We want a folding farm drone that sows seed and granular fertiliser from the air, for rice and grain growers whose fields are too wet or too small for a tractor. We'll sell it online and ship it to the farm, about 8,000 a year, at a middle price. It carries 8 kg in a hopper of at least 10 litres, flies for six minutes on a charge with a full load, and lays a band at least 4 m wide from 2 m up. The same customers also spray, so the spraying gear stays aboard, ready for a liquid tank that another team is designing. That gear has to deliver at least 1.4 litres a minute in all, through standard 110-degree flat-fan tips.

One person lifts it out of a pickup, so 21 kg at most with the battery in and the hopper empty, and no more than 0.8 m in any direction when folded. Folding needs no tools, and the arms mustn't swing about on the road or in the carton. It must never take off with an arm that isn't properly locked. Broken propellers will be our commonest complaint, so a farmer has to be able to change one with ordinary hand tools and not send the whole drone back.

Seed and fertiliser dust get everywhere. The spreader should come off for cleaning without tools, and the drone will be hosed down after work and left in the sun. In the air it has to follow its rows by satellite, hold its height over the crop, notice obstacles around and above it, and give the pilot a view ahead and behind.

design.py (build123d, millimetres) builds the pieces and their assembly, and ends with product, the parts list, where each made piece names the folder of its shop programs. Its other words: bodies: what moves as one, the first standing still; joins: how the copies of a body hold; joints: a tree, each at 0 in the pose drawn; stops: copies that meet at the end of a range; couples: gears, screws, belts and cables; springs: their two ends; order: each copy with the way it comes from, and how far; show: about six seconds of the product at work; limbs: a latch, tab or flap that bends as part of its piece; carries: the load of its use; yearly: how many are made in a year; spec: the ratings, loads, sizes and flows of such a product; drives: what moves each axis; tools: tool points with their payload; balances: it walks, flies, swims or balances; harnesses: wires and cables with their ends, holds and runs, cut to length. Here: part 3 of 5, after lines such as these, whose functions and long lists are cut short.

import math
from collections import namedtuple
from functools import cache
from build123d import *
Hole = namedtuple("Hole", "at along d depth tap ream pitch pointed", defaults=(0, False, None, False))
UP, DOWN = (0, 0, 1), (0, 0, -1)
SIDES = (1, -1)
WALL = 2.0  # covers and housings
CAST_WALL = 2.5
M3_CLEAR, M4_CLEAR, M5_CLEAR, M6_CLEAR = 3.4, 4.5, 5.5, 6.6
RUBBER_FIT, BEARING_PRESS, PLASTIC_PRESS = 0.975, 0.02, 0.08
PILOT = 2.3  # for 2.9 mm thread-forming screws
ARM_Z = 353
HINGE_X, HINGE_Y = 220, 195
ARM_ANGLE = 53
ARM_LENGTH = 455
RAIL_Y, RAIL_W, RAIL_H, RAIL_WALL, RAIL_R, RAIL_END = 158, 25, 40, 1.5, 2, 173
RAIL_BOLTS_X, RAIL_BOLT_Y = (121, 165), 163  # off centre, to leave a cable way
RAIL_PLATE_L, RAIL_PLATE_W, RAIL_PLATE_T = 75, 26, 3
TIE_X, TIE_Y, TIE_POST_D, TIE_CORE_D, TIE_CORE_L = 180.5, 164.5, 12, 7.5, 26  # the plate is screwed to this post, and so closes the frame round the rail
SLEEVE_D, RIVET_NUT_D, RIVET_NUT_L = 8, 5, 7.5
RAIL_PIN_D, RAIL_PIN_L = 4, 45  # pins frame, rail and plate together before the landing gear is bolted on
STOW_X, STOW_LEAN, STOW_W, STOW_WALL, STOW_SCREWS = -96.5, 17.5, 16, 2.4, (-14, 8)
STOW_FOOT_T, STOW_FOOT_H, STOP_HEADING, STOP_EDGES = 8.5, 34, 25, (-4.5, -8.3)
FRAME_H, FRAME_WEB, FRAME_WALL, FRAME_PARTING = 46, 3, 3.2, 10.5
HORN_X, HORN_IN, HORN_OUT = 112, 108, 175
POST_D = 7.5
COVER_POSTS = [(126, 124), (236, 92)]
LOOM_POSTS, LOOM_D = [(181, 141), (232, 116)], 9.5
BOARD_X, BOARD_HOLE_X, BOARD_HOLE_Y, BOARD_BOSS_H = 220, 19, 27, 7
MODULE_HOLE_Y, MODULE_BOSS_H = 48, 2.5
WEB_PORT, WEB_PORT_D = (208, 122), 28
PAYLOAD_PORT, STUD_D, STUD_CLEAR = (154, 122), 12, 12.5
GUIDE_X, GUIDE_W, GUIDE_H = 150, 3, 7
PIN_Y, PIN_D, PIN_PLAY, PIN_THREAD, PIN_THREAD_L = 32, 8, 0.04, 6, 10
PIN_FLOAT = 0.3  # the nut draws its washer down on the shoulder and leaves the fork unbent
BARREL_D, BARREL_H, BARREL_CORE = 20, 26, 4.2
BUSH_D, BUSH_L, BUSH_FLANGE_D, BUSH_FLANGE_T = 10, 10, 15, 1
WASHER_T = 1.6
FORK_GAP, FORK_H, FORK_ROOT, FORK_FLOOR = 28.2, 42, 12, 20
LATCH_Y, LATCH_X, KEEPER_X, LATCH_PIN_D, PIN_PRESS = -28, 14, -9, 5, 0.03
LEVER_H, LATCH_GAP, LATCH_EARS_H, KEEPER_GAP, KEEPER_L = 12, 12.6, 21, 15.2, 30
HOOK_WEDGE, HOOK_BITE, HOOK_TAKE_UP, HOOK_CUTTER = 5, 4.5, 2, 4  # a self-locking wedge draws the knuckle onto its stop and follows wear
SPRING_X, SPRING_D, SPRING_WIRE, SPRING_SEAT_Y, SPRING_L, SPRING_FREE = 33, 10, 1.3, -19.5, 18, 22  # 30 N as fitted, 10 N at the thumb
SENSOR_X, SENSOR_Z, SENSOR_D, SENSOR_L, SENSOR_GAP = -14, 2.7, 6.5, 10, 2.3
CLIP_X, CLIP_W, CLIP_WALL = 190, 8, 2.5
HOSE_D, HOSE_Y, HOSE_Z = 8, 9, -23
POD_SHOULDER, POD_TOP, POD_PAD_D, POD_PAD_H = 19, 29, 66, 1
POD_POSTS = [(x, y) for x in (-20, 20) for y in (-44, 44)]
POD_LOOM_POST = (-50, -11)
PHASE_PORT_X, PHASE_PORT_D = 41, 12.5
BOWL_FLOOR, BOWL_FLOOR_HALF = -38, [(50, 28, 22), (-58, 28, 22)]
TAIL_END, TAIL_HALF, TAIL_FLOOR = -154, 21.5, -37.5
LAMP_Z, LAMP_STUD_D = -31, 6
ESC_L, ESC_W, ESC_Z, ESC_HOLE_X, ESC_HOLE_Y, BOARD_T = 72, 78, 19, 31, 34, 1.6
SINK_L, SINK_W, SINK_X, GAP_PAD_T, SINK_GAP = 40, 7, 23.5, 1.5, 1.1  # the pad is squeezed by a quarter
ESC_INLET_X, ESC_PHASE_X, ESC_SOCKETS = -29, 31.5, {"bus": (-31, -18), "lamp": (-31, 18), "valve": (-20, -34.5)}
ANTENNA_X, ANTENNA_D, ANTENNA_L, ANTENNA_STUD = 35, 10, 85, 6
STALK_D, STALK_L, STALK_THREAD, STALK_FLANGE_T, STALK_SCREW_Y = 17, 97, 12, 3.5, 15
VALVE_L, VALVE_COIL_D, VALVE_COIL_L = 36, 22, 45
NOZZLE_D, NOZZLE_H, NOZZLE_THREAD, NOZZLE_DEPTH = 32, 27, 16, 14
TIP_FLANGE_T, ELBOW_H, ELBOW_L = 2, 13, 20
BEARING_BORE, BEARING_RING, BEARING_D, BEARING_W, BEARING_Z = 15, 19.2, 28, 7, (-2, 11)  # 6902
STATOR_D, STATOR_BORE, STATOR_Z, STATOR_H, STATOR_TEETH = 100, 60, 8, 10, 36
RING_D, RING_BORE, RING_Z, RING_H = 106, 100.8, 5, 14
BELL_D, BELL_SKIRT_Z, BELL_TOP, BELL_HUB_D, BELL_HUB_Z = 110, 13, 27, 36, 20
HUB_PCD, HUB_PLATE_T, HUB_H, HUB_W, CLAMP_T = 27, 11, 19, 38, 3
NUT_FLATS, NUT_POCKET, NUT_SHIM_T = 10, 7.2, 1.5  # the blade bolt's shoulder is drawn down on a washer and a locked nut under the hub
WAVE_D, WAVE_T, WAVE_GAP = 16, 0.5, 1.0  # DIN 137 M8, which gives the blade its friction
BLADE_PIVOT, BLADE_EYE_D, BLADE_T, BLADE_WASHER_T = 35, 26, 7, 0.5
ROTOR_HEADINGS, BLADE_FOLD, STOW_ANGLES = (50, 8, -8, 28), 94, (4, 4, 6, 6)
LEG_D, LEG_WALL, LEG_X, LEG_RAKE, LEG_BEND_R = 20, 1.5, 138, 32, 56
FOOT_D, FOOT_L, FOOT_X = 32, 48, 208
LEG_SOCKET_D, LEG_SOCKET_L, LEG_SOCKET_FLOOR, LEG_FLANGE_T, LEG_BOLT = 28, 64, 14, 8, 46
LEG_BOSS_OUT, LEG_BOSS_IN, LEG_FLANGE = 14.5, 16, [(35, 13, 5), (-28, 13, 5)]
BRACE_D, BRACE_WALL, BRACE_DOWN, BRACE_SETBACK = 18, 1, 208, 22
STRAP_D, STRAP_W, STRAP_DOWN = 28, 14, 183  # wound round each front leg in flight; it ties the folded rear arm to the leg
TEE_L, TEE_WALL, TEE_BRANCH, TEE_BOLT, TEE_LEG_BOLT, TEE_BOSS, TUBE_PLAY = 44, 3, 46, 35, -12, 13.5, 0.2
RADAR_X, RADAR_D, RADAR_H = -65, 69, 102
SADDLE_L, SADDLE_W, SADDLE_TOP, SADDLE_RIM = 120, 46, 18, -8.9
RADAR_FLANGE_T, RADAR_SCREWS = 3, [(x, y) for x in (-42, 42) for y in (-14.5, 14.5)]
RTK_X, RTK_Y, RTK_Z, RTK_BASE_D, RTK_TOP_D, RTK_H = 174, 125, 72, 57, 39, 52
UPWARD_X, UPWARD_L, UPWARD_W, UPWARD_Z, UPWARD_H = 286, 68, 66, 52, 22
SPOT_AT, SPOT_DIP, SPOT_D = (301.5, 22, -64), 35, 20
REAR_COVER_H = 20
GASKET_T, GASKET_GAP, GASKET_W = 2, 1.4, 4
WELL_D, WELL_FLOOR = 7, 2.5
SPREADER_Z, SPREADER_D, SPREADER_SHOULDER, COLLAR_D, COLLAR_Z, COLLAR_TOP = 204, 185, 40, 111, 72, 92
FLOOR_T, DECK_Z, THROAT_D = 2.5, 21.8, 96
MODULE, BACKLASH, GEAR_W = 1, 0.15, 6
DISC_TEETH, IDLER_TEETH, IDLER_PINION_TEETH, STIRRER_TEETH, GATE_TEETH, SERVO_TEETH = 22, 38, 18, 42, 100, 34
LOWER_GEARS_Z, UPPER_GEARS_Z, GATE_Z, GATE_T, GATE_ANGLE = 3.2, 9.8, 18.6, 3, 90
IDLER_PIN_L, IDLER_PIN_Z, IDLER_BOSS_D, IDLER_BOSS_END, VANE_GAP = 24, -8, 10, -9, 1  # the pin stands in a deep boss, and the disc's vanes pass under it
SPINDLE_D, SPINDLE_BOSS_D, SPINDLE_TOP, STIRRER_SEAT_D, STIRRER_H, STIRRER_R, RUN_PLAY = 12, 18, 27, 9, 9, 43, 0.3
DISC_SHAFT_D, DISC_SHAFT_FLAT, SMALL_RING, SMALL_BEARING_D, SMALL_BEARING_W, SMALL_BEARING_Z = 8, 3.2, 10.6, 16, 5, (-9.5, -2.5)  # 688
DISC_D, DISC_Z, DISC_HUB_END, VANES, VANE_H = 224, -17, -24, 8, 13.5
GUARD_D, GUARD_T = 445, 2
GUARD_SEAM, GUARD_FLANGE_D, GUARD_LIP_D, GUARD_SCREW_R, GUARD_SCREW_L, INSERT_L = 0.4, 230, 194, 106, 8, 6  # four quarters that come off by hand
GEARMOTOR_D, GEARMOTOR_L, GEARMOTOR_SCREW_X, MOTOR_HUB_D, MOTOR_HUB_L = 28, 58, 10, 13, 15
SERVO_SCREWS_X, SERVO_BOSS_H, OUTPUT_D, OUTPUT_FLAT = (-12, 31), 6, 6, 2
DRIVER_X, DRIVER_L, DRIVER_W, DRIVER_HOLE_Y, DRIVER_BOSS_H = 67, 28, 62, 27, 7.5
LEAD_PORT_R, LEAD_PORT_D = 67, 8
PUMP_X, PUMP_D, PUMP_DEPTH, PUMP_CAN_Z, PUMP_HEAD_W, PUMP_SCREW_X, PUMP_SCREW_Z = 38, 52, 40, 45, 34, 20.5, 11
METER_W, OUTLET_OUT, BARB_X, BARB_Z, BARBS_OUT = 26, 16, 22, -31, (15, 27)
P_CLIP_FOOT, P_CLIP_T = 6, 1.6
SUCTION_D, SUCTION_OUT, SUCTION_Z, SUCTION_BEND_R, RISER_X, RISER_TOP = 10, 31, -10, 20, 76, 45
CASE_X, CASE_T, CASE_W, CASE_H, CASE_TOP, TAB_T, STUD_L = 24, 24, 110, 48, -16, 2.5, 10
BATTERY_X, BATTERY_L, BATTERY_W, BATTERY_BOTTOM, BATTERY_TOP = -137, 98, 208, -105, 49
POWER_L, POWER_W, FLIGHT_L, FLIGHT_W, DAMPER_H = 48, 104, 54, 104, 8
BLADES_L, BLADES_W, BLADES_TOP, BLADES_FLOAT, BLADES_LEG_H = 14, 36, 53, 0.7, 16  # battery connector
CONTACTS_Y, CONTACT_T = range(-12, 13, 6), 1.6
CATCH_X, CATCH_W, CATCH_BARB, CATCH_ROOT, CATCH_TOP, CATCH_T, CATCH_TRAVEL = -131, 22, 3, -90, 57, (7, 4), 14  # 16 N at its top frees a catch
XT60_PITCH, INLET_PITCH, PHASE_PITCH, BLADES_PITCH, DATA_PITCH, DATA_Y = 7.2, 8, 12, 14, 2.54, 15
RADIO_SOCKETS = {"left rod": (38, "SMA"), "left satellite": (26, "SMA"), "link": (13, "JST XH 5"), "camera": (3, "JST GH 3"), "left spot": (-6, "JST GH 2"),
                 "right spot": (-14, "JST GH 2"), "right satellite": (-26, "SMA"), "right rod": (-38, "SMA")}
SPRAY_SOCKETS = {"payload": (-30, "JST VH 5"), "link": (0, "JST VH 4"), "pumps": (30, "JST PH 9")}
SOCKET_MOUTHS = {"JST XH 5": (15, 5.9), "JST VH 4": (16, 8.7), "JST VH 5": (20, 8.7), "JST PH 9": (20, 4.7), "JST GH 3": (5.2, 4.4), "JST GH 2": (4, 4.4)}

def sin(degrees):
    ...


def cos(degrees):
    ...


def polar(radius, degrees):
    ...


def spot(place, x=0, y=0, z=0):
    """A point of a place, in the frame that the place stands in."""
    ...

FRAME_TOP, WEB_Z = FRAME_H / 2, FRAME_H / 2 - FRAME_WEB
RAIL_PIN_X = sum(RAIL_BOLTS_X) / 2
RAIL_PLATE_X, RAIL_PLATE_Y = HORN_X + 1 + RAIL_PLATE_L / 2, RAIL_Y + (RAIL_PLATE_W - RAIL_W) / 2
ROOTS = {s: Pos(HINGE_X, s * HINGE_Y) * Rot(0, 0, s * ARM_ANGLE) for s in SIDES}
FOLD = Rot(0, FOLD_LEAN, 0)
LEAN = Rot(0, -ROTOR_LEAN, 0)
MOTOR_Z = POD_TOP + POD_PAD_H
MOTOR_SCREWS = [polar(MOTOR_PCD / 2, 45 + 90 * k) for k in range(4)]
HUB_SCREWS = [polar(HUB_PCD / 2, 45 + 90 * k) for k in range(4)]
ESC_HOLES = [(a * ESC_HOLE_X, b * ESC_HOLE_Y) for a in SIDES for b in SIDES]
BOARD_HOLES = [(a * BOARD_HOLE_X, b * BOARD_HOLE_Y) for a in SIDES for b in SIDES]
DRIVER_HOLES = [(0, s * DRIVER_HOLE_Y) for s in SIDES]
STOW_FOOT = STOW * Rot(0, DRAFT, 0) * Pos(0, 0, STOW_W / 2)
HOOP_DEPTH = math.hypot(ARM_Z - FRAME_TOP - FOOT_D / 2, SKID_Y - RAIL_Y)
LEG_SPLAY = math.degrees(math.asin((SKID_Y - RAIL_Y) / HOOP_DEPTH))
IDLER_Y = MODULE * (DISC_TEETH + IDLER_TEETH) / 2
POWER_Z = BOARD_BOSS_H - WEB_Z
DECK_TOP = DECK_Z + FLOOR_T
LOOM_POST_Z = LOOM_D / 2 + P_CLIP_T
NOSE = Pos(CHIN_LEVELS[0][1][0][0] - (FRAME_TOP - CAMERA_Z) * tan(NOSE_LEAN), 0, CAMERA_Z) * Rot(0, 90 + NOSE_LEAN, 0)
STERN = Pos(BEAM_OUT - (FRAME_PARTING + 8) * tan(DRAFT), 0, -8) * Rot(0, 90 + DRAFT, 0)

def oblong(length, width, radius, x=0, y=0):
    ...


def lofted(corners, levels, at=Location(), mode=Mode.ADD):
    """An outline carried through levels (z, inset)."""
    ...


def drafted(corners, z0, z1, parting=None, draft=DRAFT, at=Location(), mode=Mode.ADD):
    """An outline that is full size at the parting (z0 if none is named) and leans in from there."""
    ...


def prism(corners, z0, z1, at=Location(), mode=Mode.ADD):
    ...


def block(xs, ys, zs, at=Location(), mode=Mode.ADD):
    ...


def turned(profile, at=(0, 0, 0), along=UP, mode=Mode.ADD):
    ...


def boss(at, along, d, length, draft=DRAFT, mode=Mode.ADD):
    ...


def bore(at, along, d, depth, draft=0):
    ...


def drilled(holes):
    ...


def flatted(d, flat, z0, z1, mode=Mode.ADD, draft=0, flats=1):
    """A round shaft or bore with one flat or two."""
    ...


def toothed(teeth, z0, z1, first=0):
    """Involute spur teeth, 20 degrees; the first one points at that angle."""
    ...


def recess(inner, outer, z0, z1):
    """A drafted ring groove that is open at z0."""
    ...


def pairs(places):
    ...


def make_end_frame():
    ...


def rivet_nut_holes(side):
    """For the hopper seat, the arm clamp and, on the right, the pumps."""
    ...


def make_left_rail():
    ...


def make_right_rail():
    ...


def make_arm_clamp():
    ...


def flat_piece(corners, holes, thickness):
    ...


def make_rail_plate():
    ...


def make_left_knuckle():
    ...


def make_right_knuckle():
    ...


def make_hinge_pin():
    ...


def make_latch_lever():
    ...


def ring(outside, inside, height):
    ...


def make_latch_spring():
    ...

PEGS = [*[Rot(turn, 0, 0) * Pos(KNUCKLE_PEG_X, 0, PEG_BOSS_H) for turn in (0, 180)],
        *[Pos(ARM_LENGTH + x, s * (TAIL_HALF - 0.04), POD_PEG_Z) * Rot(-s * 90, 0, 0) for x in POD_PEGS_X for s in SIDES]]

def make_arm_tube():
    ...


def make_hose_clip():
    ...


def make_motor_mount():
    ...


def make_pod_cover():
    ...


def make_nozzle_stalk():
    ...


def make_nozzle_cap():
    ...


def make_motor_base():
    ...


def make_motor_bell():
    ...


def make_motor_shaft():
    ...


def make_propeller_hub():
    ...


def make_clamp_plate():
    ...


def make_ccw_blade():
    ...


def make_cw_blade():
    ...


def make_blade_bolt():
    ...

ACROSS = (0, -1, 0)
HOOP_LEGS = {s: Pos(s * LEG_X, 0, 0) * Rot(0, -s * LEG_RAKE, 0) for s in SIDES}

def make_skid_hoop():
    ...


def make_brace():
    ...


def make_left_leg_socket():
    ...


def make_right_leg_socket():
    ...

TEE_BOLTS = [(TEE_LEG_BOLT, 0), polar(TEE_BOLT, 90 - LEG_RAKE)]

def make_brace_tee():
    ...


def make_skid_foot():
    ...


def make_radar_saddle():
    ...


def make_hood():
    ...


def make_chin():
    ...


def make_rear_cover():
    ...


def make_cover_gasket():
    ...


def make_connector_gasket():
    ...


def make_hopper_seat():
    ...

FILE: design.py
def make_idler_gear():
    # Its teeth and its pin, and the stirrer's spindle, are greased at assembly
    top = UPPER_GEARS_Z - LOWER_GEARS_Z + GEAR_W
    with BuildPart() as gear:
        toothed(IDLER_TEETH, 0, GEAR_W, 90 + 180 / IDLER_TEETH)
        toothed(IDLER_PINION_TEETH, GEAR_W, top + 0.4, 90 + 180 / IDLER_PINION_TEETH)
        recess(4.6, IDLER_TEETH * MODULE / 2 - 3.5, 0, 3.6)
        recess(4.8, 6.4, 3.6, top - 3)
        bore((0, 0, 0), UP, LATCH_PIN_D + 0.36, top + 1, 0.55)
    return gear.part


def make_disc_gear():
    with BuildPart() as gear:
        toothed(DISC_TEETH, 0, GEAR_W, 90)
        recess(6.2, DISC_TEETH * MODULE / 2 - 3, GEAR_W, 2.2)
        boss((0, 0, 0), DOWN, SMALL_RING, LOWER_GEARS_Z - FLOOR_T)
        flatted(DISC_SHAFT_D + 0.06, DISC_SHAFT_FLAT + 0.03, -1, GEAR_W, Mode.SUBTRACT)
    return gear.part


def make_stirrer_gear():
    shoulder = SPINDLE_TOP - UPPER_GEARS_Z
    with BuildPart() as gear:
        toothed(STIRRER_TEETH, 0, GEAR_W, 90)
        boss((0, 0, GEAR_W), UP, SPINDLE_D, shoulder - GEAR_W, 0.55)
        flatted(STIRRER_SEAT_D, 3.5, shoulder, shoulder + STIRRER_H - FLOOR_T, flats=2)
        turned([(0, 0), (STIRRER_TEETH * MODULE / 2 - 3.5, 0), (STIRRER_TEETH * MODULE / 2 - 3.6, 3.5), (3.6, 3.5), (3.3, shoulder - 3.5), (0, shoulder - 3.5)], mode=Mode.SUBTRACT)
        bore((0, 0, shoulder + STIRRER_H - FLOOR_T), DOWN, PILOT, 8)
    return gear.part


def make_stirrer():
    with BuildPart() as stirrer:
        boss((0, 0, 0), UP, 14.5, STIRRER_H)
        for k in range(3):  # a sweeping arm with an upright finger
            drafted(oblong(STIRRER_R - 4, 3, 1.2, STIRRER_R / 2 + 2), 0, STIRRER_H - 2, at=Rot(0, 0, 120 * k))
            drafted(oblong(6, 2.6, 1, STIRRER_R - 6 - 8 * k), STIRRER_H - 2, 38, draft=0.6, at=Rot(0, 0, 120 * k))
        flatted(STIRRER_SEAT_D + 0.1, 3.55, 0, STIRRER_H - FLOOR_T, Mode.SUBTRACT, flats=2)
        bore((0, 0, 0), UP, 3.2, STIRRER_H)
        bore((0, 0, STIRRER_H - FLOOR_T), UP, 5.6, 0.5)  # room for the gate marks on the spindle's end
    return stirrer.part


DISC_SHAFT_END, DISC_SHAFT_TOP = DISC_HUB_END + 0.3, LOWER_GEARS_Z + GEAR_W - 0.3
DISC_SHAFT_HOLES = [Hole((0, 0, DISC_SHAFT_END), UP, 4, 12, 9), Hole((0, 0, DISC_SHAFT_TOP), DOWN, 4, 12, 9)]
DISC_SHAFT_FLATS = [(DISC_SHAFT_END, SMALL_BEARING_Z[0]), (FLOOR_T, DISC_SHAFT_TOP)]
DISC_SHAFT_PROFILE = [(DISC_SHAFT_D / 2 - 0.4, DISC_SHAFT_END), (DISC_SHAFT_D / 2, DISC_SHAFT_END + 0.4), (DISC_SHAFT_D / 2, DISC_SHAFT_TOP)]


def make_disc_shaft():
    with BuildPart() as shaft:
        turned([(0, DISC_SHAFT_END), *DISC_SHAFT_PROFILE, (0, DISC_SHAFT_TOP)])
        for span in DISC_SHAFT_FLATS:
            block((DISC_SHAFT_FLAT, DISC_SHAFT_D), (-DISC_SHAFT_D, DISC_SHAFT_D), span, mode=Mode.SUBTRACT)
        drilled(DISC_SHAFT_HOLES)
    return shaft.part


def make_spreader_disc():
    r, top, low, step = DISC_D / 2, DISC_Z + VANE_H, IDLER_BOSS_END - VANE_GAP, IDLER_Y + IDLER_BOSS_D / 2 + VANE_GAP
    with BuildPart() as disc:
        for k in range(VANES):
            drafted(oblong(r - 17, 2, 0.8, (r + 15) / 2), DISC_Z + 1, top, at=Rot(0, 0, 360 * k / VANES))
        turned([(r / 2, top), (r, top - 5), (r, top)], mode=Mode.SUBTRACT)
        turned([(0, low), (step, low), (step + 4, top), (0, top)], mode=Mode.SUBTRACT)  # clears the idler's boss
        turned([(0, DISC_HUB_END), (6.8, DISC_HUB_END), (7, DISC_Z), (r, DISC_Z), (r - 0.05, DISC_Z + FLOOR_T), (7, DISC_Z + FLOOR_T), (6.8, SMALL_BEARING_Z[0] - 1),
                (SMALL_RING / 2, SMALL_BEARING_Z[0] - 1), (SMALL_RING / 2 - 0.1, SMALL_BEARING_Z[0]), (0, SMALL_BEARING_Z[0])])
        flatted(DISC_SHAFT_D + 0.1, DISC_SHAFT_FLAT + 0.05, DISC_HUB_END, 0, Mode.SUBTRACT)
    return disc.part


def quarter_arc(radius):
    """The ends of an arc across a quarter of the guard, and the corner that it rounds."""
    half = 45 - math.degrees(math.asin(GUARD_SEAM / 2 / radius))
    return [(*polar(radius, -half), 0), (radius / cos(half), 0, radius - 0.1), (*polar(radius, half), 0)]


GUARD_OUTLINE = quarter_arc(GUARD_D / 2) + quarter_arc(SPREADER_D / 2 + 0.15)[::-1]
GUARD_HOLES = [(GUARD_SCREW_R, 0, M4_CLEAR)]


def make_guard_plate():
    return flat_piece(GUARD_OUTLINE, GUARD_HOLES, GUARD_T)


SUCTION_START = -PUMP_X - PUMP_HEAD_W / 2
SUCTION_HOLES = [Hole((s * PUMP_X, 0, SUCTION_D / 2), DOWN, 5, 4) for s in SIDES]


def make_suction_pipe():
    with BuildPart() as pipe:
        with BuildLine() as path:
            FilletPolyline((SUCTION_START, 0, 0), (RISER_X, 0, 0), (RISER_X, 0, RISER_TOP - SUCTION_Z), radius=SUCTION_BEND_R)
        with BuildSketch(Plane.YZ.offset(SUCTION_START)):
            Circle(SUCTION_D / 2)
            Circle(SUCTION_D / 2 - 1, mode=Mode.SUBTRACT)
        sweep(path=path.wire())
        drilled(SUCTION_HOLES)
    return pipe.part


# Boards, bare

def bare_board(length, width, holes, wire_holes=()):
    return flat_piece(oblong(length, width, 3), [*[(x, y, 3.2) for x, y in holes], *wire_holes], BOARD_T)


def make_speed_controller():
    return bare_board(ESC_L, ESC_W, ESC_HOLES, [(ESC_PHASE_X, k * PHASE_PITCH, 3.6) for k in (-1, 0, 1)])


BLADES_PINS = [pin for s in SIDES for pin in ((0, s * BLADES_PITCH / 2, 4.4), (s * DATA_PITCH / 2, DATA_Y, 1))]


def make_power_board():
    return bare_board(POWER_L, POWER_W, BOARD_HOLES, BLADES_PINS)


def make_flight_controller():
    return bare_board(FLIGHT_L, FLIGHT_W, BOARD_HOLES)


def make_spreader_board():
    return bare_board(DRIVER_L, DRIVER_W, DRIVER_HOLES)


# Standard parts

def key_socket(top, key, depth):
    with BuildSketch(Plane.XY.offset(top)) as hexagon:
        RegularPolygon(key / 2, 6, major_radius=False)
    extrude(hexagon.sketch, -depth, mode=Mode.SUBTRACT)


def shank(d, length):
    return [(0, -length), (0.38 * d, -length), (d / 2, 0.12 * d - length), (d / 2, 0)]


def cap_screw(d, length):
    """ISO 4762."""
    head, key = {3: (5.5, 2.5), 4: (7, 3), 5: (8.5, 4)}[d]
    with BuildPart() as screw:
        turned([*shank(d, length), (head / 2, 0), (head / 2, 0.9 * d), (0.45 * head, d), (0, d)])
        key_socket(d, key, 0.55 * d)
    return screw.part


def button_screw(d, length):
    """ISO 7380."""
    head, key = {3: (5.7, 2), 4: (7.6, 2.5), 6: (10.5, 4)}[d]
    with BuildPart() as screw:
        turned([*shank(d, length), (head / 2, 0), (head / 2, 0.08 * d), (0.45 * head, 0.22 * d), (0.25 * head, 0.55 * d), (0, 0.55 * d)])
        key_socket(0.55 * d, key, 0.3 * d)
    return screw.part


def tapping_screw(d, length):
    with BuildPart() as screw:
        turned([(0, -length), (0.1 * d, -length), (d / 2, 0.8 * d - length), (d / 2, 0), (0.95 * d, 0), (0.95 * d, 0.48 * d), (0.62 * d, 0.83 * d), (0, 0.83 * d)])
        for turn in (0, 90):
            block((-d / 2, d / 2), (-0.35, 0.35), (0.4 * d, d), Rot(0, 0, turn), Mode.SUBTRACT)
    return screw.part


def nut(d, flats, height, collar=0):
    with BuildPart() as piece:
        with BuildSketch():
            RegularPolygon(flats / 2, 6, major_radius=False)
        extrude(amount=height)
        if collar:
            boss((0, 0, height), UP, 0.94 * flats, collar, 18)
        bore((0, 0, 0), UP, d, height + collar)
    return piece.part


def round_unit(profile):
    with BuildPart() as unit:
        turned(profile)
    return unit.part


def dowel(length, d=LATCH_PIN_D):
    r = d / 2
    return round_unit([(0, 0), (r - 0.3, 0), (r, 0.6), (r, length - 0.6), (r - 0.3, length), (0, length)])


def make_hinge_bush():
    r = PIN_D / 2 + 0.02
    return round_unit([(r, BUSH_FLANGE_T - BUSH_L), (BUSH_D / 2 - 0.3, BUSH_FLANGE_T - BUSH_L), (BUSH_D / 2 + 0.02, 2 - BUSH_L), (BUSH_D / 2 + 0.02, 0), (BUSH_FLANGE_D / 2, 0),
                       (BUSH_FLANGE_D / 2, BUSH_FLANGE_T), (r, BUSH_FLANGE_T)])


def thumb_screw(d, length):
    """DIN 653."""
    r, head = 2 * d, d / 2 + 1.5
    with BuildPart() as knob:
        turned([*shank(d, length), (r, 0), (r, head - 0.5), (r - 0.5, head), (0, head)])
        for k in range(18):
            bore((*polar(r + 0.4, 20 * k), 0), UP, 1.8, head)
    return knob.part


def grommet(hole, inside, panel):
    """Z = 0 is the panel's face."""
    r = hole / 2
    return round_unit([(inside / 2, -panel - 1.3), (r + 1.5, -panel - 1.3), (r + 1.5, -panel), (r, -panel), (r, 0), (r + 1.5, 0), (r + 1, 1.3), (inside / 2, 1.3)])


def make_rivet_nut():
    r = RIVET_NUT_D / 2 + 0.02
    return round_unit([(1.9, 0), (1.9, -3), (1.5, -3), (1.5, -RIVET_NUT_L), (r - 0.3, -RIVET_NUT_L), (r, 0.5 - RIVET_NUT_L), (r, 0)])


def plug(d):
    return round_unit([(0, -6), (d / 2 - 0.5, -6), (d / 2, -5), (d / 2, 0), (5, 0), (5, 3), (0, 3)])


def p_clip_eye(d):
    return P_CLIP_FOOT + d / 2, 0, P_CLIP_T + d / 2


def p_clip(d):
    x, _, z = p_clip_eye(d)
    with BuildPart() as clip:
        block((-4.5, x), (-4, 4), (0, P_CLIP_T))
        boss((x, -4, z), (0, 1, 0), 2 * z - 0.4, 8, 0)
        bore((x, -4, z), (0, 1, 0), d + 0.04, 8)
        bore((0, 0, 0), UP, M3_CLEAR, 2)
    return clip.part


def make_damper():
    """Rubber bobbin with an M3 stud below and an M3 thread above."""
    return round_unit([*shank(3, 5), (4, 0), (4, 2), (3.3, DAMPER_H / 2), (4, DAMPER_H - 2), (4, DAMPER_H), (1.5, DAMPER_H), (1.5, DAMPER_H - 5.5), (0, DAMPER_H - 5.5)])


# Bought units

def make_stator():
    top = STATOR_Z + STATOR_H
    with BuildPart() as stator:
        with BuildSketch(Plane.XY.offset(STATOR_Z)):
            Circle(STATOR_D / 2)
            Circle(STATOR_BORE / 2, mode=Mode.SUBTRACT)
            with PolarLocations(STATOR_D / 2, STATOR_TEETH, 180 / STATOR_TEETH):
                Rectangle(5, 2, mode=Mode.SUBTRACT)
        extrude(amount=STATOR_H)
        with BuildSketch(Plane.XY.offset(top)):
            with PolarLocations(PHASE_PORT_X, STATOR_TEETH):
                Rectangle(11, 5.6)
        extrude(amount=3)
        turned([(35.5, STATOR_Z), (36.5, STATOR_Z - 3), (45.5, STATOR_Z - 3), (46.5, STATOR_Z)])
    return stator.part


def make_valve():
    """Z = 0 is the shoulder under the stalk."""
    seat = -VALVE_L - NOZZLE_DEPTH + TIP_FLANGE_T
    with BuildPart() as valve:
        turned([(2.5, 8), (STALK_THREAD / 2, 8), (STALK_THREAD / 2, 0), (8, 0), (8, -3), (5, -4), (5, 3 - VALVE_L), (NOZZLE_THREAD / 2, 1 - VALVE_L), (NOZZLE_THREAD / 2, -VALVE_L - 6.5),
                (7, -VALVE_L - 6.5), (7, seat), (2.5, seat)])
        r = VALVE_COIL_D / 2
        turned([(0, 3), (r - 3, 3), (r, 7), (r, VALVE_COIL_L - 1.5), (r - 1.5, VALVE_COIL_L), (0, VALVE_COIL_L)], (0, 0, -VALVE_L / 2), (-1, 0, 0))
        boss((5 - VALVE_COIL_L, 0, -VALVE_L / 2), UP, 6, r + 4, 3)
    return valve.part


def make_spray_tip():
    with BuildPart() as tip:
        turned([(2, TIP_FLANGE_T), (7.2, TIP_FLANGE_T), (7.2, 0), (5.5, 0), (5.5, -12), (3, -15), (0.5, -15), (2, -10)])
        block((-0.5, 0.5), (-6, 6), (-15, -13), mode=Mode.SUBTRACT)
    return tip.part


def make_elbow():
    with BuildPart() as elbow:
        turned([(0, -8), (STALK_THREAD / 2, -8), (STALK_THREAD / 2, 0), (7.5, 0), (7.5, 5), (7, 5), (7, ELBOW_H + 7), (0, ELBOW_H + 7)])
        boss((0, 0, ELBOW_H), (-1, 0, 0), 13, ELBOW_L, 0)
        bore((0, 0, ELBOW_H), (-1, 0, 0), 4.6, ELBOW_L)
        bore((0, 0, -8), UP, 5, ELBOW_H + 11)
    return elbow.part


def make_arm_lamp():
    with BuildPart() as lamp:
        lofted(oblong(34, 24, 4, -17), [(-7, 2), (-5, 0), (1, 0)])
        block((-33, -1), (-11, 2), (1, 11))
        boss((0, -3, 0), (1, 0, 0), LAMP_STUD_D - 0.1, 6, 0)
    return lamp.part


def make_rod_antenna():
    r = ANTENNA_D / 2
    return round_unit([(0, 8), (ANTENNA_STUD / 2, 8), (ANTENNA_STUD / 2, 0), (r + 0.7, 0), (r + 0.7, -12), (r, -14), (r - 0.5, 3 - ANTENNA_L), (r - 2.5, -ANTENNA_L), (0, -ANTENNA_L)])


def stud():
    """M12 x 1 mounting stud, through which the unit's lead leaves."""
    boss((0, 0, 0), DOWN, STUD_D, STUD_L, 0)


def make_satellite_antenna():
    low, high = RTK_BASE_D / 2, RTK_TOP_D / 2
    with BuildPart() as antenna:
        turned([(0, 0), (low, 0), (low - 1.5, RTK_H / 2), (high + 0.5, RTK_H / 2), (high, RTK_H), (0, RTK_H)])
        fillet([e for e in antenna.edges().filter_by(GeomType.CIRCLE) if round(e.radius, 1) in (low - 1.5, high)], 4)
        stud()
    return antenna.part


def make_upward_radar():
    with BuildPart() as radar:
        lofted(oblong(UPWARD_L, UPWARD_W, 8), [(0, 0), (UPWARD_H - 2, 0.6), (UPWARD_H, 2.5)])
        stud()
    return radar.part


def make_camera():
    with BuildPart() as camera:
        lofted(oblong(24, 46, 8), [(0, 0), (6, 0.5), (8, 2)])
        turned([(0, 8), (9, 8), (8.5, 13), (6.5, 13), (6, 11.5), (0, 12.5)])
        for s in SIDES:
            boss((0, s * 15.5, 8), UP, 9, 1.5, 30)
        stud()
    return camera.part


def make_spot_lamp():
    r = SPOT_D / 2
    return round_unit([(0, -14), (r, -14), (r, 4.6), (r + 2.5, 4.6), (r + 2, 9), (r - 1, 9), (r - 1.5, 8), (0, 9)])


def make_radar():
    r = RADAR_D / 2
    with BuildPart() as radar:
        turned([(0, 0), (r + 0.5, 0), (r + 0.5, -16), (r - 1, -16), (r - 1, -17), (r, -17), (r - 0.5, 2.5 - RADAR_H), (r - 3, -RADAR_H), (0, -RADAR_H)])
        boss((r - 4, 0, -9), (1, 0, 0), 10, 12, 4)
        prism(oblong(SADDLE_L - 20, SADDLE_W - 4, 6), -RADAR_FLANGE_T, 0)
        for x, y in RADAR_SCREWS:
            bore((x, y, 0), DOWN, M4_CLEAR, RADAR_FLANGE_T)
    return radar.part


def sealed_module(sockets):
    """A sealed, finned case that hangs by two tabs from the frame's edge; Z = 0 is the underside of the tabs."""
    with BuildPart() as case:
        prism(oblong(CASE_T, CASE_W, 3, CASE_X), CASE_TOP - CASE_H, CASE_TOP)
        for k in range(-4, 5):
            block((CASE_X + CASE_T / 2 - 3, CASE_X + CASE_T), (10 * k - 3, 10 * k + 3), (CASE_TOP - CASE_H, CASE_TOP - 8), mode=Mode.SUBTRACT)
        for s in SIDES:
            ys = (s * MODULE_HOLE_Y - 4.5, s * MODULE_HOLE_Y + 4.5)
            block((-5, CASE_X - CASE_T / 2 + 3), ys, (0, TAB_T))
            block((CASE_X - CASE_T / 2, CASE_X - CASE_T / 2 + 3), ys, (CASE_TOP, 0))
            bore((0, s * MODULE_HOLE_Y, 0), UP, M3_CLEAR, TAB_T)
        for y, kind in sockets.values():
            if kind == "SMA":
                bore((CASE_X, y, CASE_TOP), DOWN, 8.2, 4)
            else:
                prism(oblong(*SOCKET_MOUTHS[kind], 0, CASE_X, y), CASE_TOP - 7, CASE_TOP, mode=Mode.SUBTRACT)
    return case.part

def make_payload_socket():
    with BuildPart() as socket:
        boss((0, 0, 0), UP, 17, 3, 0)
        boss((0, 0, 3), UP, 15, 7, 0)
        stud()
    return socket.part


def make_battery():
    """About the frame's middle."""
    ledge, rear = FRAME_TOP + REAR_COVER_H, BATTERY_X - BATTERY_L / 2
    with BuildPart() as battery:
        lofted(oblong(BATTERY_L, BATTERY_W, 10, BATTERY_X), [(BATTERY_BOTTOM, 3), (BATTERY_BOTTOM + 3, 0), (BATTERY_TOP - 3, 0), (BATTERY_TOP, 3)])
        prism(oblong(46, BATTERY_W + 42, 5, -GUIDE_X - 4), ledge, BATTERY_TOP - 1)
        lofted(oblong(76, 90, 10, rear - 12), [(ledge + GASKET_GAP, 0), (BLADES_TOP + 2, 0), (BLADES_TOP + 5, 3)])
        lofted(oblong(BLADES_L, BLADES_W, 1.5, -BOARD_X), [(ledge, -BLADES_FLOAT - 2), (ledge + 3, -BLADES_FLOAT), (BLADES_TOP + 0.5, -BLADES_FLOAT)], mode=Mode.SUBTRACT)
        for y in CONTACTS_Y:
            block((-BOARD_X - 3.3, 3.3 - BOARD_X), (y - CONTACT_T / 2, y + CONTACT_T / 2), (BLADES_TOP - 8, BLADES_TOP + 1))
        boss((rear - 6, 26, BLADES_TOP + 5), UP, 12, 1, 20)  # power button
        prism(oblong(130, 36, 12, 0, BATTERY_TOP), BATTERY_X - 10, BATTERY_X + 10, Plane.YZ.location)  # handle
        prism(oblong(104, 30, 8, 0, BATTERY_TOP - 5), BATTERY_X - 22, BATTERY_X + 22, Plane.YZ.location, Mode.SUBTRACT)
        for s in SIDES:
            block((-GUIDE_X - 2.3, -GUIDE_X + 2.3), (s * (HORN_IN - GUIDE_H - 0.3), s * BATTERY_W), (BATTERY_BOTTOM, FRAME_TOP + 2), mode=Mode.SUBTRACT)
            for x in (-38, 38):
                boss((BATTERY_X + x, s * 83, BATTERY_BOTTOM), DOWN, 17, 13, 4)
            for x in (24, 35):
                block((BATTERY_X + x - 4, BATTERY_X + x + 4), (s * (BATTERY_W / 2 - 1.5), s * BATTERY_W), (BATTERY_BOTTOM + 14, FRAME_TOP), mode=Mode.SUBTRACT)
            for x in (-34, 29):  # case screws
                seat = (BATTERY_X + x, s * (BATTERY_W / 2 - 2), FRAME_TOP + 12)
                bore(seat, (0, s, 0), 8, 2)
                boss(seat, (0, s, 0), 6, 1.6, 25)
            face = HORN_IN - 0.3  # a sprung catch under the frame, in a recess, freed by squeezing its top
            room = [(face - CATCH_T[0] - 1.5, CATCH_ROOT), (BATTERY_W, CATCH_ROOT), (BATTERY_W, CATCH_TOP), (face - CATCH_T[1] - CATCH_TRAVEL, CATCH_TOP)]
            catch = [(face - CATCH_T[0], CATCH_ROOT - 12), (face, CATCH_ROOT - 4), (face, -FRAME_TOP - 16), (HORN_IN + CATCH_BARB, -FRAME_TOP - 2), (HORN_IN + CATCH_BARB, -FRAME_TOP),
                     (face, -FRAME_TOP), (face, CATCH_TOP), (face - CATCH_T[1], CATCH_TOP), (face - CATCH_T[0], CATCH_ROOT)]
            for profile, width, mode in ((room, CATCH_W + 2, Mode.SUBTRACT), (catch, CATCH_W, Mode.ADD)):
                with BuildSketch(Plane.YZ.offset(CATCH_X)):
                    Polygon(*[(s * y, z) for y, z in profile[::s]], align=None)
                extrude(amount=width / 2, both=True, mode=mode)
    return battery.part


def make_battery_connector():
    height = BLADES_TOP - POWER_Z - BOARD_T
    with BuildPart() as connector:
        lofted(oblong(BLADES_L, BLADES_W, 1.5), [(0, 0), (height - 2, 0), (height, 1)])
        for y in CONTACTS_Y:
            block((-4, 4), (y - CONTACT_T / 2, y + CONTACT_T / 2), (height - 9, height), mode=Mode.SUBTRACT)
        for x, y, d in BLADES_PINS:
            boss((x, y, 0), DOWN, 0.9 * d, BOARD_T + 1.4, 0)
        for x, y in BOARD_HOLES:  # legs, screwed through the board to the frame
            inward = Vector(math.copysign(3, x) - x, math.copysign(BLADES_W / 2 - 2.5, y) - y)
            block((0, inward.length), (-2, 2), (BLADES_LEG_H / 2, BLADES_LEG_H), Plane((x, y, 0), x_dir=inward, z_dir=UP).location)
            boss((x, y, 0), UP, POST_D - 1, BLADES_LEG_H, 0)
            bore((x, y, 0), UP, 3.2, BLADES_LEG_H)
    return connector.part


def make_pump():
    """Y = 0 is the face on the rail."""
    with BuildPart() as pump:
        prism(oblong(PUMP_HEAD_W, PUMP_DEPTH, 4, 0, -PUMP_DEPTH / 2), -20, PUMP_CAN_Z - 18)
        r = PUMP_D / 2
        turned([(0, 2), (r, 2), (r, PUMP_DEPTH - 2), (r - 4, PUMP_DEPTH + 2), (9, PUMP_DEPTH + 2), (8, PUMP_DEPTH + 3), (0, PUMP_DEPTH + 3)], (0, 0, PUMP_CAN_Z), ACROSS)
        block((-PUMP_SCREW_X - 4, PUMP_SCREW_X + 4), (-TAB_T, 0), (PUMP_SCREW_Z - 5, PUMP_SCREW_Z + 5))
        for s in SIDES:
            bore((s * PUMP_SCREW_X, 0, PUMP_SCREW_Z), ACROSS, 3.2, TAB_T)
            bore((s * PUMP_HEAD_W / 2, -OUTLET_OUT, 0), (-s, 0, 0), HOSE_D, 6)
            for z in (-14, 14):  # the head's screws
                bore((s * 9.5, 1.8 - PUMP_DEPTH, z), ACROSS, 6.5, 2)
                boss((s * 9.5, 1.8 - PUMP_DEPTH, z), ACROSS, 5.2, 1.6, 25)
        bore((-PUMP_HEAD_W / 2, -SUCTION_OUT, SUCTION_Z), (1, 0, 0), SUCTION_D - PLASTIC_PRESS, PUMP_HEAD_W)
    return pump.part


def make_flow_meter():
    reach = PUMP_X - PUMP_HEAD_W / 2 + 6
    with BuildPart() as meter:
        prism(oblong(METER_W, 23, 3, 0, -12.5), BARB_Z, 18)
        prism(oblong(METER_W, 28, 3, 0, -21), BARB_Z - 6, BARB_Z + 8)
        boss((-reach, -OUTLET_OUT, 0), (1, 0, 0), HOSE_D, 2 * reach, 0)
        for out in BARBS_OUT:
            boss((-BARB_X, -out, BARB_Z), (1, 0, 0), 10.5, 2 * BARB_X, 0)
    return meter.part


def make_suction_coupling():
    with BuildPart() as cap:
        turned([(0, -32), (9, -32), (10, -26), (8, -24), (8, -8), (10, -7), (10, 5), (8, 7), (0, 7)])
        boss((0, 0, 1), (1, 0, 0), 9, 18, 2)  # takes the liquid tank's hose, and is shut while the hopper is fitted
        bore((0, 0, 0), DOWN, SUCTION_D - PLASTIC_PRESS, 32)
    return cap.part


def make_gearmotor():
    with BuildPart() as motor:
        r = GEARMOTOR_D / 2
        turned([(DISC_SHAFT_D / 2 + 0.03, -2), (6, -2), (6, 0), (r, 0), (r, 20), (r - 0.4, 20), (r - 0.4, GEARMOTOR_L), (0, GEARMOTOR_L), (0, 6), (DISC_SHAFT_D / 2 + 0.03, 6)])
        for s in SIDES:
            bore((s * GEARMOTOR_SCREW_X, 0, 0), UP, 3, 5)
    return motor.part


def output_shaft(d, flat, length, flat_length, flats=1):
    with BuildPart() as shaft:
        boss((0, 0, 6), DOWN, d, 6 + length, 0)
        for s in SIDES[:flats]:
            block((s * flat, s * d), (-d, d), (-length, flat_length - length), mode=Mode.SUBTRACT)
    return shaft.part


def make_servo():
    middle, length = sum(SERVO_SCREWS_X) / 2, SERVO_SCREWS_X[1] - SERVO_SCREWS_X[0]
    with BuildPart() as servo:
        prism(oblong(length - 8, 15, 2, middle), 0, 24.5)
        prism(oblong(length + 6, 12, 2, middle), SERVO_BOSS_H, SERVO_BOSS_H + 3)
        bore((0, 0, 0), UP, OUTPUT_D + 0.06, 6)
        for x in SERVO_SCREWS_X:
            bore((x, 0, SERVO_BOSS_H), UP, 3.2, 3)
    return servo.part


# Places. Arms count front left, front right, rear left, rear right.

OVER = Rot(180, 0, 0)
LEVEL = Pos(0, 0, ARM_Z)
FRONT, REAR = LEVEL, LEVEL * Rot(0, 180, 0)
CORNERS = [(e, s) for e in SIDES for s in SIDES]
ARM_NAMES = ("front left", "front right", "rear left", "rear right")
SPINS = [-e * s for e, s in CORNERS]
RAIL_PLATES = [end * Pos(RAIL_PLATE_X, s * RAIL_PLATE_Y, -FRAME_TOP) * (Location() if s > 0 else Pos(0, 0, RAIL_PLATE_T) * OVER) * Rot(0, 0, 90) for end in (FRONT, REAR) for s in SIDES]
HINGES = [(FRONT if e > 0 else REAR) * ROOTS[s] for e, s in CORNERS]
PINS = [hinge * FOLD * Pos(0, s * PIN_Y) * (Location() if e > 0 else OVER) for hinge, (e, s) in zip(HINGES, CORNERS)]
LATCHES = [hinge * FOLD * (Location() if s > 0 else OVER) for hinge, (e, s) in zip(HINGES, CORNERS)]
SENSORS = [hinge * Pos(SENSOR_X, s * (LATCH_Y + HOOK_BITE + SENSOR_GAP), SENSOR_Z) * Rot(-s * 90, 0, 0) for hinge, (e, s) in zip(HINGES, CORNERS)]
ARMS = [Pos(e * HINGE_X, s * HINGE_Y, ARM_Z) * Rot(0, 0, s * (90 - e * (90 - ARM_ANGLE))) for e, s in CORNERS]
PODS = [arm * Pos(ARM_LENGTH, 0, 0) for arm in ARMS]
MOTORS = [pod * LEAN * Pos(0, 0, MOTOR_Z) for pod in PODS]
ROTORS = [motor * Rot(0, 0, heading - s * (90 - e * (90 - ARM_ANGLE))) for motor, heading, (e, s) in zip(MOTORS, ROTOR_HEADINGS, CORNERS)]
BLADES = [[rotor * Rot(0, 0, turn) * Pos(BLADE_PIVOT, 0, BELL_TOP + (HUB_PLATE_T + HUB_H) / 2) for turn in (0, 180)] for rotor in ROTORS]
ESCS = [pod * Pos(0, 0, ESC_Z) * OVER for pod in PODS]
FLOORS = [pod * LEAN * Pos(0, 0, BOWL_FLOOR) for pod in PODS]
HOOPS = [Rot(0, 0, turn) * Pos(0, RAIL_Y, ARM_Z - FRAME_TOP) * Rot(LEG_SPLAY, 0, 0) for turn in (0, 180)]
LEGS = [hoop * HOOP_LEGS[1] for hoop in HOOPS] + [hoop * Rot(0, 0, 180) * HOOP_LEGS[1] for hoop in HOOPS]
TEES = [leg * Plane((0, 0, -BRACE_DOWN), x_dir=UP, z_dir=ACROSS).location for leg in LEGS]
RADAR = Pos(RADAR_X, 0, 0) * Pos(spot(HOOPS[1], z=-BRACE_DOWN * cos(LEG_RAKE)))
SPREADER = Pos(0, 0, SPREADER_Z)
DISC_ENDS = [SPREADER * Pos(0, 0, DISC_HUB_END) * OVER, SPREADER * Pos(0, 0, LOWER_GEARS_Z + GEAR_W)]
PUMPS = Pos(0, -RAIL_Y - RAIL_W / 2, ARM_Z)
POWER = LEVEL * Pos(-BOARD_X, 0, POWER_Z)
FLIGHT = LEVEL * Pos(BOARD_X, 0, FRAME_TOP + DAMPER_H)
DRIVER = SPREADER * Pos(DRIVER_X, 0, DECK_TOP + DRIVER_BOSS_H)
RADIO, SPRAY = [LEVEL * Pos(BOARD_X, 0, FRAME_TOP) * Rot(0, 0, turn) * Pos(BOARD_HOLE_X, 0) for turn in (0, 180)]
PAYLOAD = LEVEL * Pos(*PAYLOAD_PORT, WEB_Z) * OVER
CAMERAS = [FRONT * NOSE, REAR * STERN]
REAR_COVER = LEVEL * Pos(0, 0, FRAME_TOP) * Rot(0, 0, 180)
P_CLIPS = [*[LEVEL * Pos(x, y, -FRAME_TOP) * Rot(0, 0, math.copysign(90, y)) * OVER for x, y in pairs(COVER_POSTS[:1])],
           *[LEVEL * Pos(-x, y, -FRAME_TOP) * OVER for x, y in pairs(COVER_POSTS[1:])]]
LOOM_CLIPS = [*[pod * Pos(*POD_LOOM_POST, LOOM_POST_Z) * Rot(0, 0, 90) * OVER for pod in PODS],
              *[end * Pos(x, y, LOOM_POST_Z) * Rot(0, 0, math.copysign(90, y)) * OVER for end in (FRONT, REAR) for x, y in pairs(LOOM_POSTS[:1])],
              *[REAR * Pos(x, y, LOOM_POST_Z) * Rot(0, 0, 180) * OVER for x, y in pairs(LOOM_POSTS[1:])]]
ARM_CLAMPS = [Plane((STOW_X, s * (RAIL_Y + RAIL_W / 2), ARM_Z), x_dir=(0, s, 0), z_dir=(s * cos(STOW_LEAN), 0, -s * sin(STOW_LEAN))).location * STOW_FOOT.inverse() for s in SIDES]
RIVET_NUTS = [LEVEL * Pos(0, s * RAIL_Y) * Plane(hole.at, z_dir=-Vector(hole.along)).location for s in SIDES for hole in rivet_nut_holes(s)]
BLANKS = [PUMPS * Pos(-e * SUCTION_START, -out, z) * Rot(0, e * 90, 0) for e, out, z in ((1, OUTLET_OUT, 0), (-1, OUTLET_OUT, 0), (-1, SUCTION_OUT, SUCTION_Z))]

if __name__ == "__main__":
    end_frame, arm_clamp, rail_plate, hopper_seat = make_end_frame(), make_arm_clamp(), make_rail_plate(), make_hopper_seat()
    left_knuckle, right_knuckle, hinge_pin, hinge_bush = make_left_knuckle(), make_right_knuckle(), make_hinge_pin(), make_hinge_bush()
    latch_lever, latch_spring, arm_tube, hose_clip = make_latch_lever(), make_latch_spring(), make_arm_tube(), make_hose_clip()
    motor_mount, pod_cover, speed_controller = make_motor_mount(), make_pod_cover(), make_speed_controller()
    motor_base, motor_bell, motor_shaft, stator = make_motor_base(), make_motor_bell(), make_motor_shaft(), make_stator()
    propeller_hub, clamp_plate, blade_bolt, ccw_blade, cw_blade = make_propeller_hub(), make_clamp_plate(), make_blade_bolt(), make_ccw_blade(), make_cw_blade()
    nozzle_stalk, nozzle_cap, valve, spray_tip, elbow = make_nozzle_stalk(), make_nozzle_cap(), make_valve(), make_spray_tip(), make_elbow()
    arm_lamp, rod_antenna, satellite_antenna, camera, spot_lamp = make_arm_lamp(), make_rod_antenna(), make_satellite_antenna(), make_camera(), make_spot_lamp()
    skid_hoop, brace, brace_tee, skid_foot = make_skid_hoop(), make_brace(), make_brace_tee(), make_skid_foot()
    arm_strap = ring(STRAP_D, RUBBER_FIT * LEG_D, STRAP_W)
    left_leg_socket, right_leg_socket, pump, damper = make_left_leg_socket(), make_right_leg_socket(), make_pump(), make_damper()
    frame_clip, loom_clip, rivet_nut, blanking_plug, keeper_pin = p_clip(HOSE_D), p_clip(LOOM_D), make_rivet_nut(), plug(HOSE_D + 0.04), dowel(KEEPER_L)
    lead_grommet, port_grommet, loom_grommet, blind_grommet = [
        grommet(*size) for size in ((LEAD_PORT_D, 5.2, 2.3), (STUD_CLEAR, 9.5, CAST_WALL), (WEB_PORT_D, 24, FRAME_WEB), (WEB_PORT_D, 0, FRAME_WEB))]
    rail_sleeve, motor_spacer, disc_spacer = ring(SLEEVE_D, 5.3, RAIL_H), ring(19, BEARING_BORE + 0.1, 6), ring(10.5, DISC_SHAFT_D + 0.1, 2)
    magnet_ring, latch_pin, gap_pad = ring(RING_D, RING_BORE, RING_H), dowel(20), flat_piece(oblong(SINK_W, SINK_L, 1), [], GAP_PAD_T)
    latch_sensor, rail_pin = round_unit([(0, 0), (SENSOR_D / 2, 0), (SENSOR_D / 2, SENSOR_L), (0, SENSOR_L)]), dowel(RAIL_PIN_L, RAIL_PIN_D + 0.09)
    inner_ring, outer_ring = ring(BEARING_RING, BEARING_BORE, BEARING_W), ring(BEARING_D, BEARING_RING + 0.4, BEARING_W)
    small_inner_ring, small_outer_ring = ring(SMALL_RING, DISC_SHAFT_D, SMALL_BEARING_W), ring(SMALL_BEARING_D, SMALL_RING + 0.4, SMALL_BEARING_W)
    blade_washer, wave_washer, thrust_washer = ring(22, PIN_D + 0.2, BLADE_WASHER_T), ring(WAVE_D, 8.4, WAVE_T), ring(18, 6.4, WASHER_T)
    rail_washer, hinge_washer, disc_washer, short_screw = ring(10, 5.3, 1), ring(12, 6.4, WASHER_T), ring(12, 4.3, 1), button_screw(4, 8)
    rail_bolt, tee_bolt, long_screw, motor_screw, connector_screw = [cap_screw(*size) for size in ((5, 55), (4, 35), (4, 30), (4, 10), (3, 25))]
    board_screw, cover_screw, rail_screw, clamp_screw, thrust_screw, plate_screw = [button_screw(*size) for size in ((3, 6), (3, 8), (3, 10), (3, 16), (6, 12), (6, 16))]
    radar_screw, long_tapper, tapper = tapping_screw(4.2, 16), tapping_screw(3.5, 38), tapping_screw(2.9, 9.5)
    guard_plate, guard_screw, guard_insert = make_guard_plate(), thumb_screw(4, GUARD_SCREW_L), round_unit([(2, 0), (2, -INSERT_L), (2.5, -INSERT_L), (2.5, 0)])
    lock_nut, tee_nut, stud_nut, antenna_nut = nut(PIN_THREAD, NUT_FLATS, 5.2, 1.8), nut(4, 7, 3.2, 1.8), nut(STUD_D, 15, 3), nut(ANTENNA_STUD, 10, 3.2)
    blade_nut, shoulder_washer = nut(PIN_THREAD, NUT_FLATS, 5.2), ring(NUT_FLATS, PIN_THREAD + 0.2, NUT_SHIM_T)

    assembly = Compound(children=[
        *[end * end_frame for end in (FRONT, REAR)],  # End frame
        LEVEL * Pos(0, RAIL_Y) * make_left_rail(),  # Left rail-1
        LEVEL * Pos(0, -RAIL_Y) * make_right_rail(),  # Right rail-1
        *[place * rivet_nut for place in RIVET_NUTS],  # Rivet nut
        *[LEVEL * Pos(e * x, s * RAIL_BOLT_Y, -RAIL_H / 2) * rail_sleeve for e, s in CORNERS for x in RAIL_BOLTS_X],  # Rail sleeve
        *[place * arm_clamp for place in ARM_CLAMPS],  # Arm clamp
        *[place * STOW_FOOT * Pos(STOW_FOOT_T - 0.2, y) * Rot(0, 90, 0) * clamp_screw for place in ARM_CLAMPS for y in STOW_SCREWS],  # Clamp screw
        *[place * rail_plate for place in RAIL_PLATES],  # Rail plate
        *[end * Pos(TIE_X, s * TIE_Y, -FRAME_TOP) * OVER * plate_screw for end in (FRONT, REAR) for s in SIDES],  # Plate screw
        *[LEVEL * Pos(e * RAIL_PIN_X, s * RAIL_BOLT_Y, -RAIL_PIN_L / 2) * rail_pin for e, s in CORNERS],  # Rail pin
        *[LEVEL * Pos(e * x, s * RAIL_BOLT_Y, FRAME_TOP) * rail_washer for e, s in CORNERS for x in RAIL_BOLTS_X],  # Rail washer
        *[LEVEL * Pos(e * x, s * RAIL_BOLT_Y, FRAME_TOP + 1) * rail_bolt for e, s in CORNERS for x in RAIL_BOLTS_X],  # Rail bolt
        *[hoop * skid_hoop for hoop in HOOPS],  # Skid hoop
        *[hoop * Pos(s * FOOT_X, 0, -HOOP_DEPTH) * skid_foot for hoop in HOOPS for s in SIDES],  # Skid foot
        *[leg * Pos(0, 0, -STRAP_DOWN) * arm_strap for leg in LEGS[::3]],  # Arm strap
        *[hoop * Pos(0, 0, -BRACE_DOWN * cos(LEG_RAKE)) * brace for hoop in HOOPS],  # Brace
        *[tee * brace_tee for tee in TEES],  # Brace tee
        *[tee * Pos(x, y, TEE_BOSS) * tee_bolt for tee in TEES for x, y in TEE_BOLTS],  # Tee bolt
        *[tee * Pos(x, y, -TEE_BOSS) * OVER * tee_nut for tee in TEES for x, y in TEE_BOLTS],  # Tee nut
        *[leg * left_leg_socket for leg in LEGS[:2]],  # Left leg socket
        *[leg * right_leg_socket for leg in LEGS[2:]],  # Right leg socket
        *[leg * Pos(0, s * LEG_BOSS_OUT, -LEG_BOLT) * Rot(-s * 90, 0, 0) * long_screw for leg, s in zip(LEGS, (1, 1, -1, -1))],  # Leg bolt
        RADAR * make_radar_saddle(),  # Radar saddle-1
        RADAR * Pos(0, 0, SADDLE_TOP) * tapping_screw(2.9, 13),  # Saddle screw-1
        RADAR * Pos(0, 0, -BRACE_D / 2) * make_radar(),  # Radar-1
        *[RADAR * Pos(x, y, -BRACE_D / 2 - RADAR_FLANGE_T) * OVER * radar_screw for x, y in RADAR_SCREWS],  # Radar screw

        *[hinge * left_knuckle for hinge in HINGES[::2]],  # Left knuckle
        *[hinge * right_knuckle for hinge in HINGES[1::2]],  # Right knuckle
        *[pin * turn * Pos(0, 0, BARREL_H / 2) * hinge_bush for pin in PINS for turn in (Location(), OVER)],  # Hinge bush
        *[pin * Pos(0, 0, FORK_H / 2) * hinge_pin for pin in PINS],  # Hinge pin
        *[pin * OVER * Pos(0, 0, FORK_H / 2 + PIN_FLOAT) * hinge_washer for pin in PINS],  # Hinge washer
        *[pin * OVER * Pos(0, 0, FORK_H / 2 + PIN_FLOAT + WASHER_T) * lock_nut for pin in PINS],  # Hinge nut
        *[latch * Pos(LATCH_X, LATCH_Y) * latch_lever for latch in LATCHES],  # Latch lever
        *[latch * Pos(LATCH_X, LATCH_Y, -10) * latch_pin for latch in LATCHES],  # Latch pin
        *[hinge * FOLD * Pos(KEEPER_X, s * LATCH_Y, -KEEPER_L / 2) * keeper_pin for hinge, (e, s) in zip(HINGES, CORNERS)],  # Keeper pin
        *[latch * Pos(SPRING_X, SPRING_SEAT_Y) * Rot(90, 0, 0) * latch_spring for latch in LATCHES],  # Latch spring
        *[sensor * latch_sensor for sensor in SENSORS],  # Latch sensor
        *[arm * arm_tube for arm in ARMS],  # Arm tube
        *[arm * peg * short_screw for arm in ARMS for peg in PEGS],  # Peg screw
        *[arm * Plane((CLIP_X, 0, 0), x_dir=(0, HOSE_Y, HOSE_Z), z_dir=(1, 0, 0)).location * hose_clip for arm in ARMS],  # Hose clip

        *[pod * motor_mount for pod in PODS],  # Motor mount
        *[pod * pod_cover for pod in PODS],  # Pod cover
        *[pod * Pos(x, y, -WELL_FLOOR) * OVER * cover_screw for pod in PODS for x, y in POD_POSTS],  # Pod screw
        *[esc * speed_controller for esc in ESCS],  # Speed controller
        *[esc * Pos(x, y, BOARD_T) * board_screw for esc in ESCS for x, y in ESC_HOLES],  # Controller screw
        *[pod * Pos(SINK_X, 0, ESC_Z) * gap_pad for pod in PODS],  # Thermal pad
        *[pod * Pos(TAIL_END, 0, LAMP_Z) * arm_lamp for pod in PODS[:2]],  # Red lamp
        *[pod * Pos(TAIL_END, 0, LAMP_Z) * arm_lamp for pod in PODS[2:]],  # Green lamp
        *[floor * Pos(ANTENNA_X, 0) * rod_antenna for floor in FLOORS[:2]],  # Rod antenna
        *[floor * Pos(ANTENNA_X, 0, WALL) * antenna_nut for floor in FLOORS[:2]],  # Antenna nut
        *[floor * nozzle_stalk for floor in FLOORS],  # Nozzle stalk
        *[floor * Pos(0, s * STALK_SCREW_Y, -STALK_FLANGE_T) * OVER * tapper for floor in FLOORS for s in SIDES],  # Stalk screw
        *[floor * elbow for floor in FLOORS],  # Hose elbow
        *[floor * Pos(0, 0, -STALK_L) * valve for floor in FLOORS],  # Solenoid valve
        *[floor * Pos(0, 0, -STALK_L - VALVE_L) * nozzle_cap for floor in FLOORS],  # Nozzle cap
        *[floor * Pos(0, 0, -STALK_L - VALVE_L - NOZZLE_DEPTH) * spray_tip for floor in FLOORS],  # Spray tip

        *[motor * motor_base for motor in MOTORS],  # Motor base
        *[motor * Pos(x, y, -POD_PAD_H - CAST_WALL) * OVER * motor_screw for motor in MOTORS for x, y in MOTOR_SCREWS],  # Motor screw
        *[motor * stator for motor in MOTORS],  # Stator
        *[motor * Pos(0, 0, z) * outer_ring for motor in MOTORS for z in BEARING_Z],  # Motor bearing outer
        *[motor * Pos(0, 0, z) * inner_ring for motor in MOTORS for z in BEARING_Z],  # Motor bearing inner
        *[motor * Pos(0, 0, BEARING_Z[0] + BEARING_W) * motor_spacer for motor in MOTORS],  # Motor spacer
        *[rotor * motor_bell for rotor in ROTORS],  # Motor bell
        *[rotor * Pos(0, 0, RING_Z) * magnet_ring for rotor in ROTORS],  # Magnet ring
        *[rotor * motor_shaft for rotor in ROTORS],  # Motor shaft
        *[rotor * Pos(0, 0, BEARING_Z[0]) * OVER * thrust_washer for rotor in ROTORS],  # Thrust washer
        *[rotor * Pos(0, 0, BEARING_Z[0] - WASHER_T) * OVER * thrust_screw for rotor in ROTORS],  # Thrust screw
        *[rotor * Pos(0, 0, BELL_TOP) * propeller_hub for rotor in ROTORS],  # Propeller hub
        *[rotor * Pos(0, 0, BELL_TOP + HUB_H) * clamp_plate for rotor in ROTORS],  # Clamp plate
        *[rotor * Pos(x, y, BELL_TOP + HUB_H + CLAMP_T) * long_screw for rotor in ROTORS for x, y in HUB_SCREWS],  # Hub screw
        *[blade * cw_blade for blade in BLADES[0] + BLADES[3]],  # CW blade
        *[blade * ccw_blade for blade in BLADES[1] + BLADES[2]],  # CCW blade
        *[blade * turn * Pos(0, 0, BLADE_T / 2) * blade_washer for pair in BLADES for blade in pair for turn in (OVER, Location())],  # Blade washer
        *[blade * Pos(0, 0, BLADE_T / 2 + BLADE_WASHER_T + CLAMP_T) * blade_bolt for pair in BLADES for blade in pair],  # Blade bolt
        *[blade * Pos(0, 0, NUT_POCKET - (HUB_PLATE_T + HUB_H) / 2) * OVER * shoulder_washer for pair in BLADES for blade in pair],  # Shoulder washer
        *[blade * Pos(0, 0, NUT_POCKET - NUT_SHIM_T - (HUB_PLATE_T + HUB_H) / 2) * OVER * blade_nut for pair in BLADES for blade in pair],  # Blade nut
        *[blade * OVER * Pos(0, 0, BLADE_T / 2 + BLADE_WASHER_T + WAVE_GAP - WAVE_T) * wave_washer for pair in BLADES for blade in pair],  # Wave washer

        POWER * make_power_board(),  # Power board-1
        POWER * Pos(0, 0, BOARD_T) * make_battery_connector(),  # Battery connector-1
        FLIGHT * make_flight_controller(),  # Flight controller-1
        *[FLIGHT * Pos(x, y, -DAMPER_H) * damper for x, y in BOARD_HOLES],  # Damper
        *[FLIGHT * Pos(x, y, BOARD_T) * board_screw for x, y in BOARD_HOLES],  # Board screw
        *[POWER * Pos(x, y, BOARD_T + BLADES_LEG_H) * connector_screw for x, y in BOARD_HOLES],  # Connector screw
        RADIO * sealed_module(RADIO_SOCKETS),  # Radio module-1
        SPRAY * sealed_module(SPRAY_SOCKETS),  # Spray module-1
        *[case * Pos(0, s * MODULE_HOLE_Y, TAB_T) * cover_screw for case in (RADIO, SPRAY) for s in SIDES],  # Module screw
        PAYLOAD * make_payload_socket(),  # Payload socket-1
        LEVEL * make_hood(),  # Hood-1
        LEVEL * make_chin(),  # Chin-1
        REAR_COVER * make_rear_cover(),  # Rear cover-1
        REAR_COVER * make_cover_gasket(),  # Cover gasket-1
        REAR_COVER * Pos(BOARD_X, 0, REAR_COVER_H) * make_connector_gasket(),  # Connector gasket-1
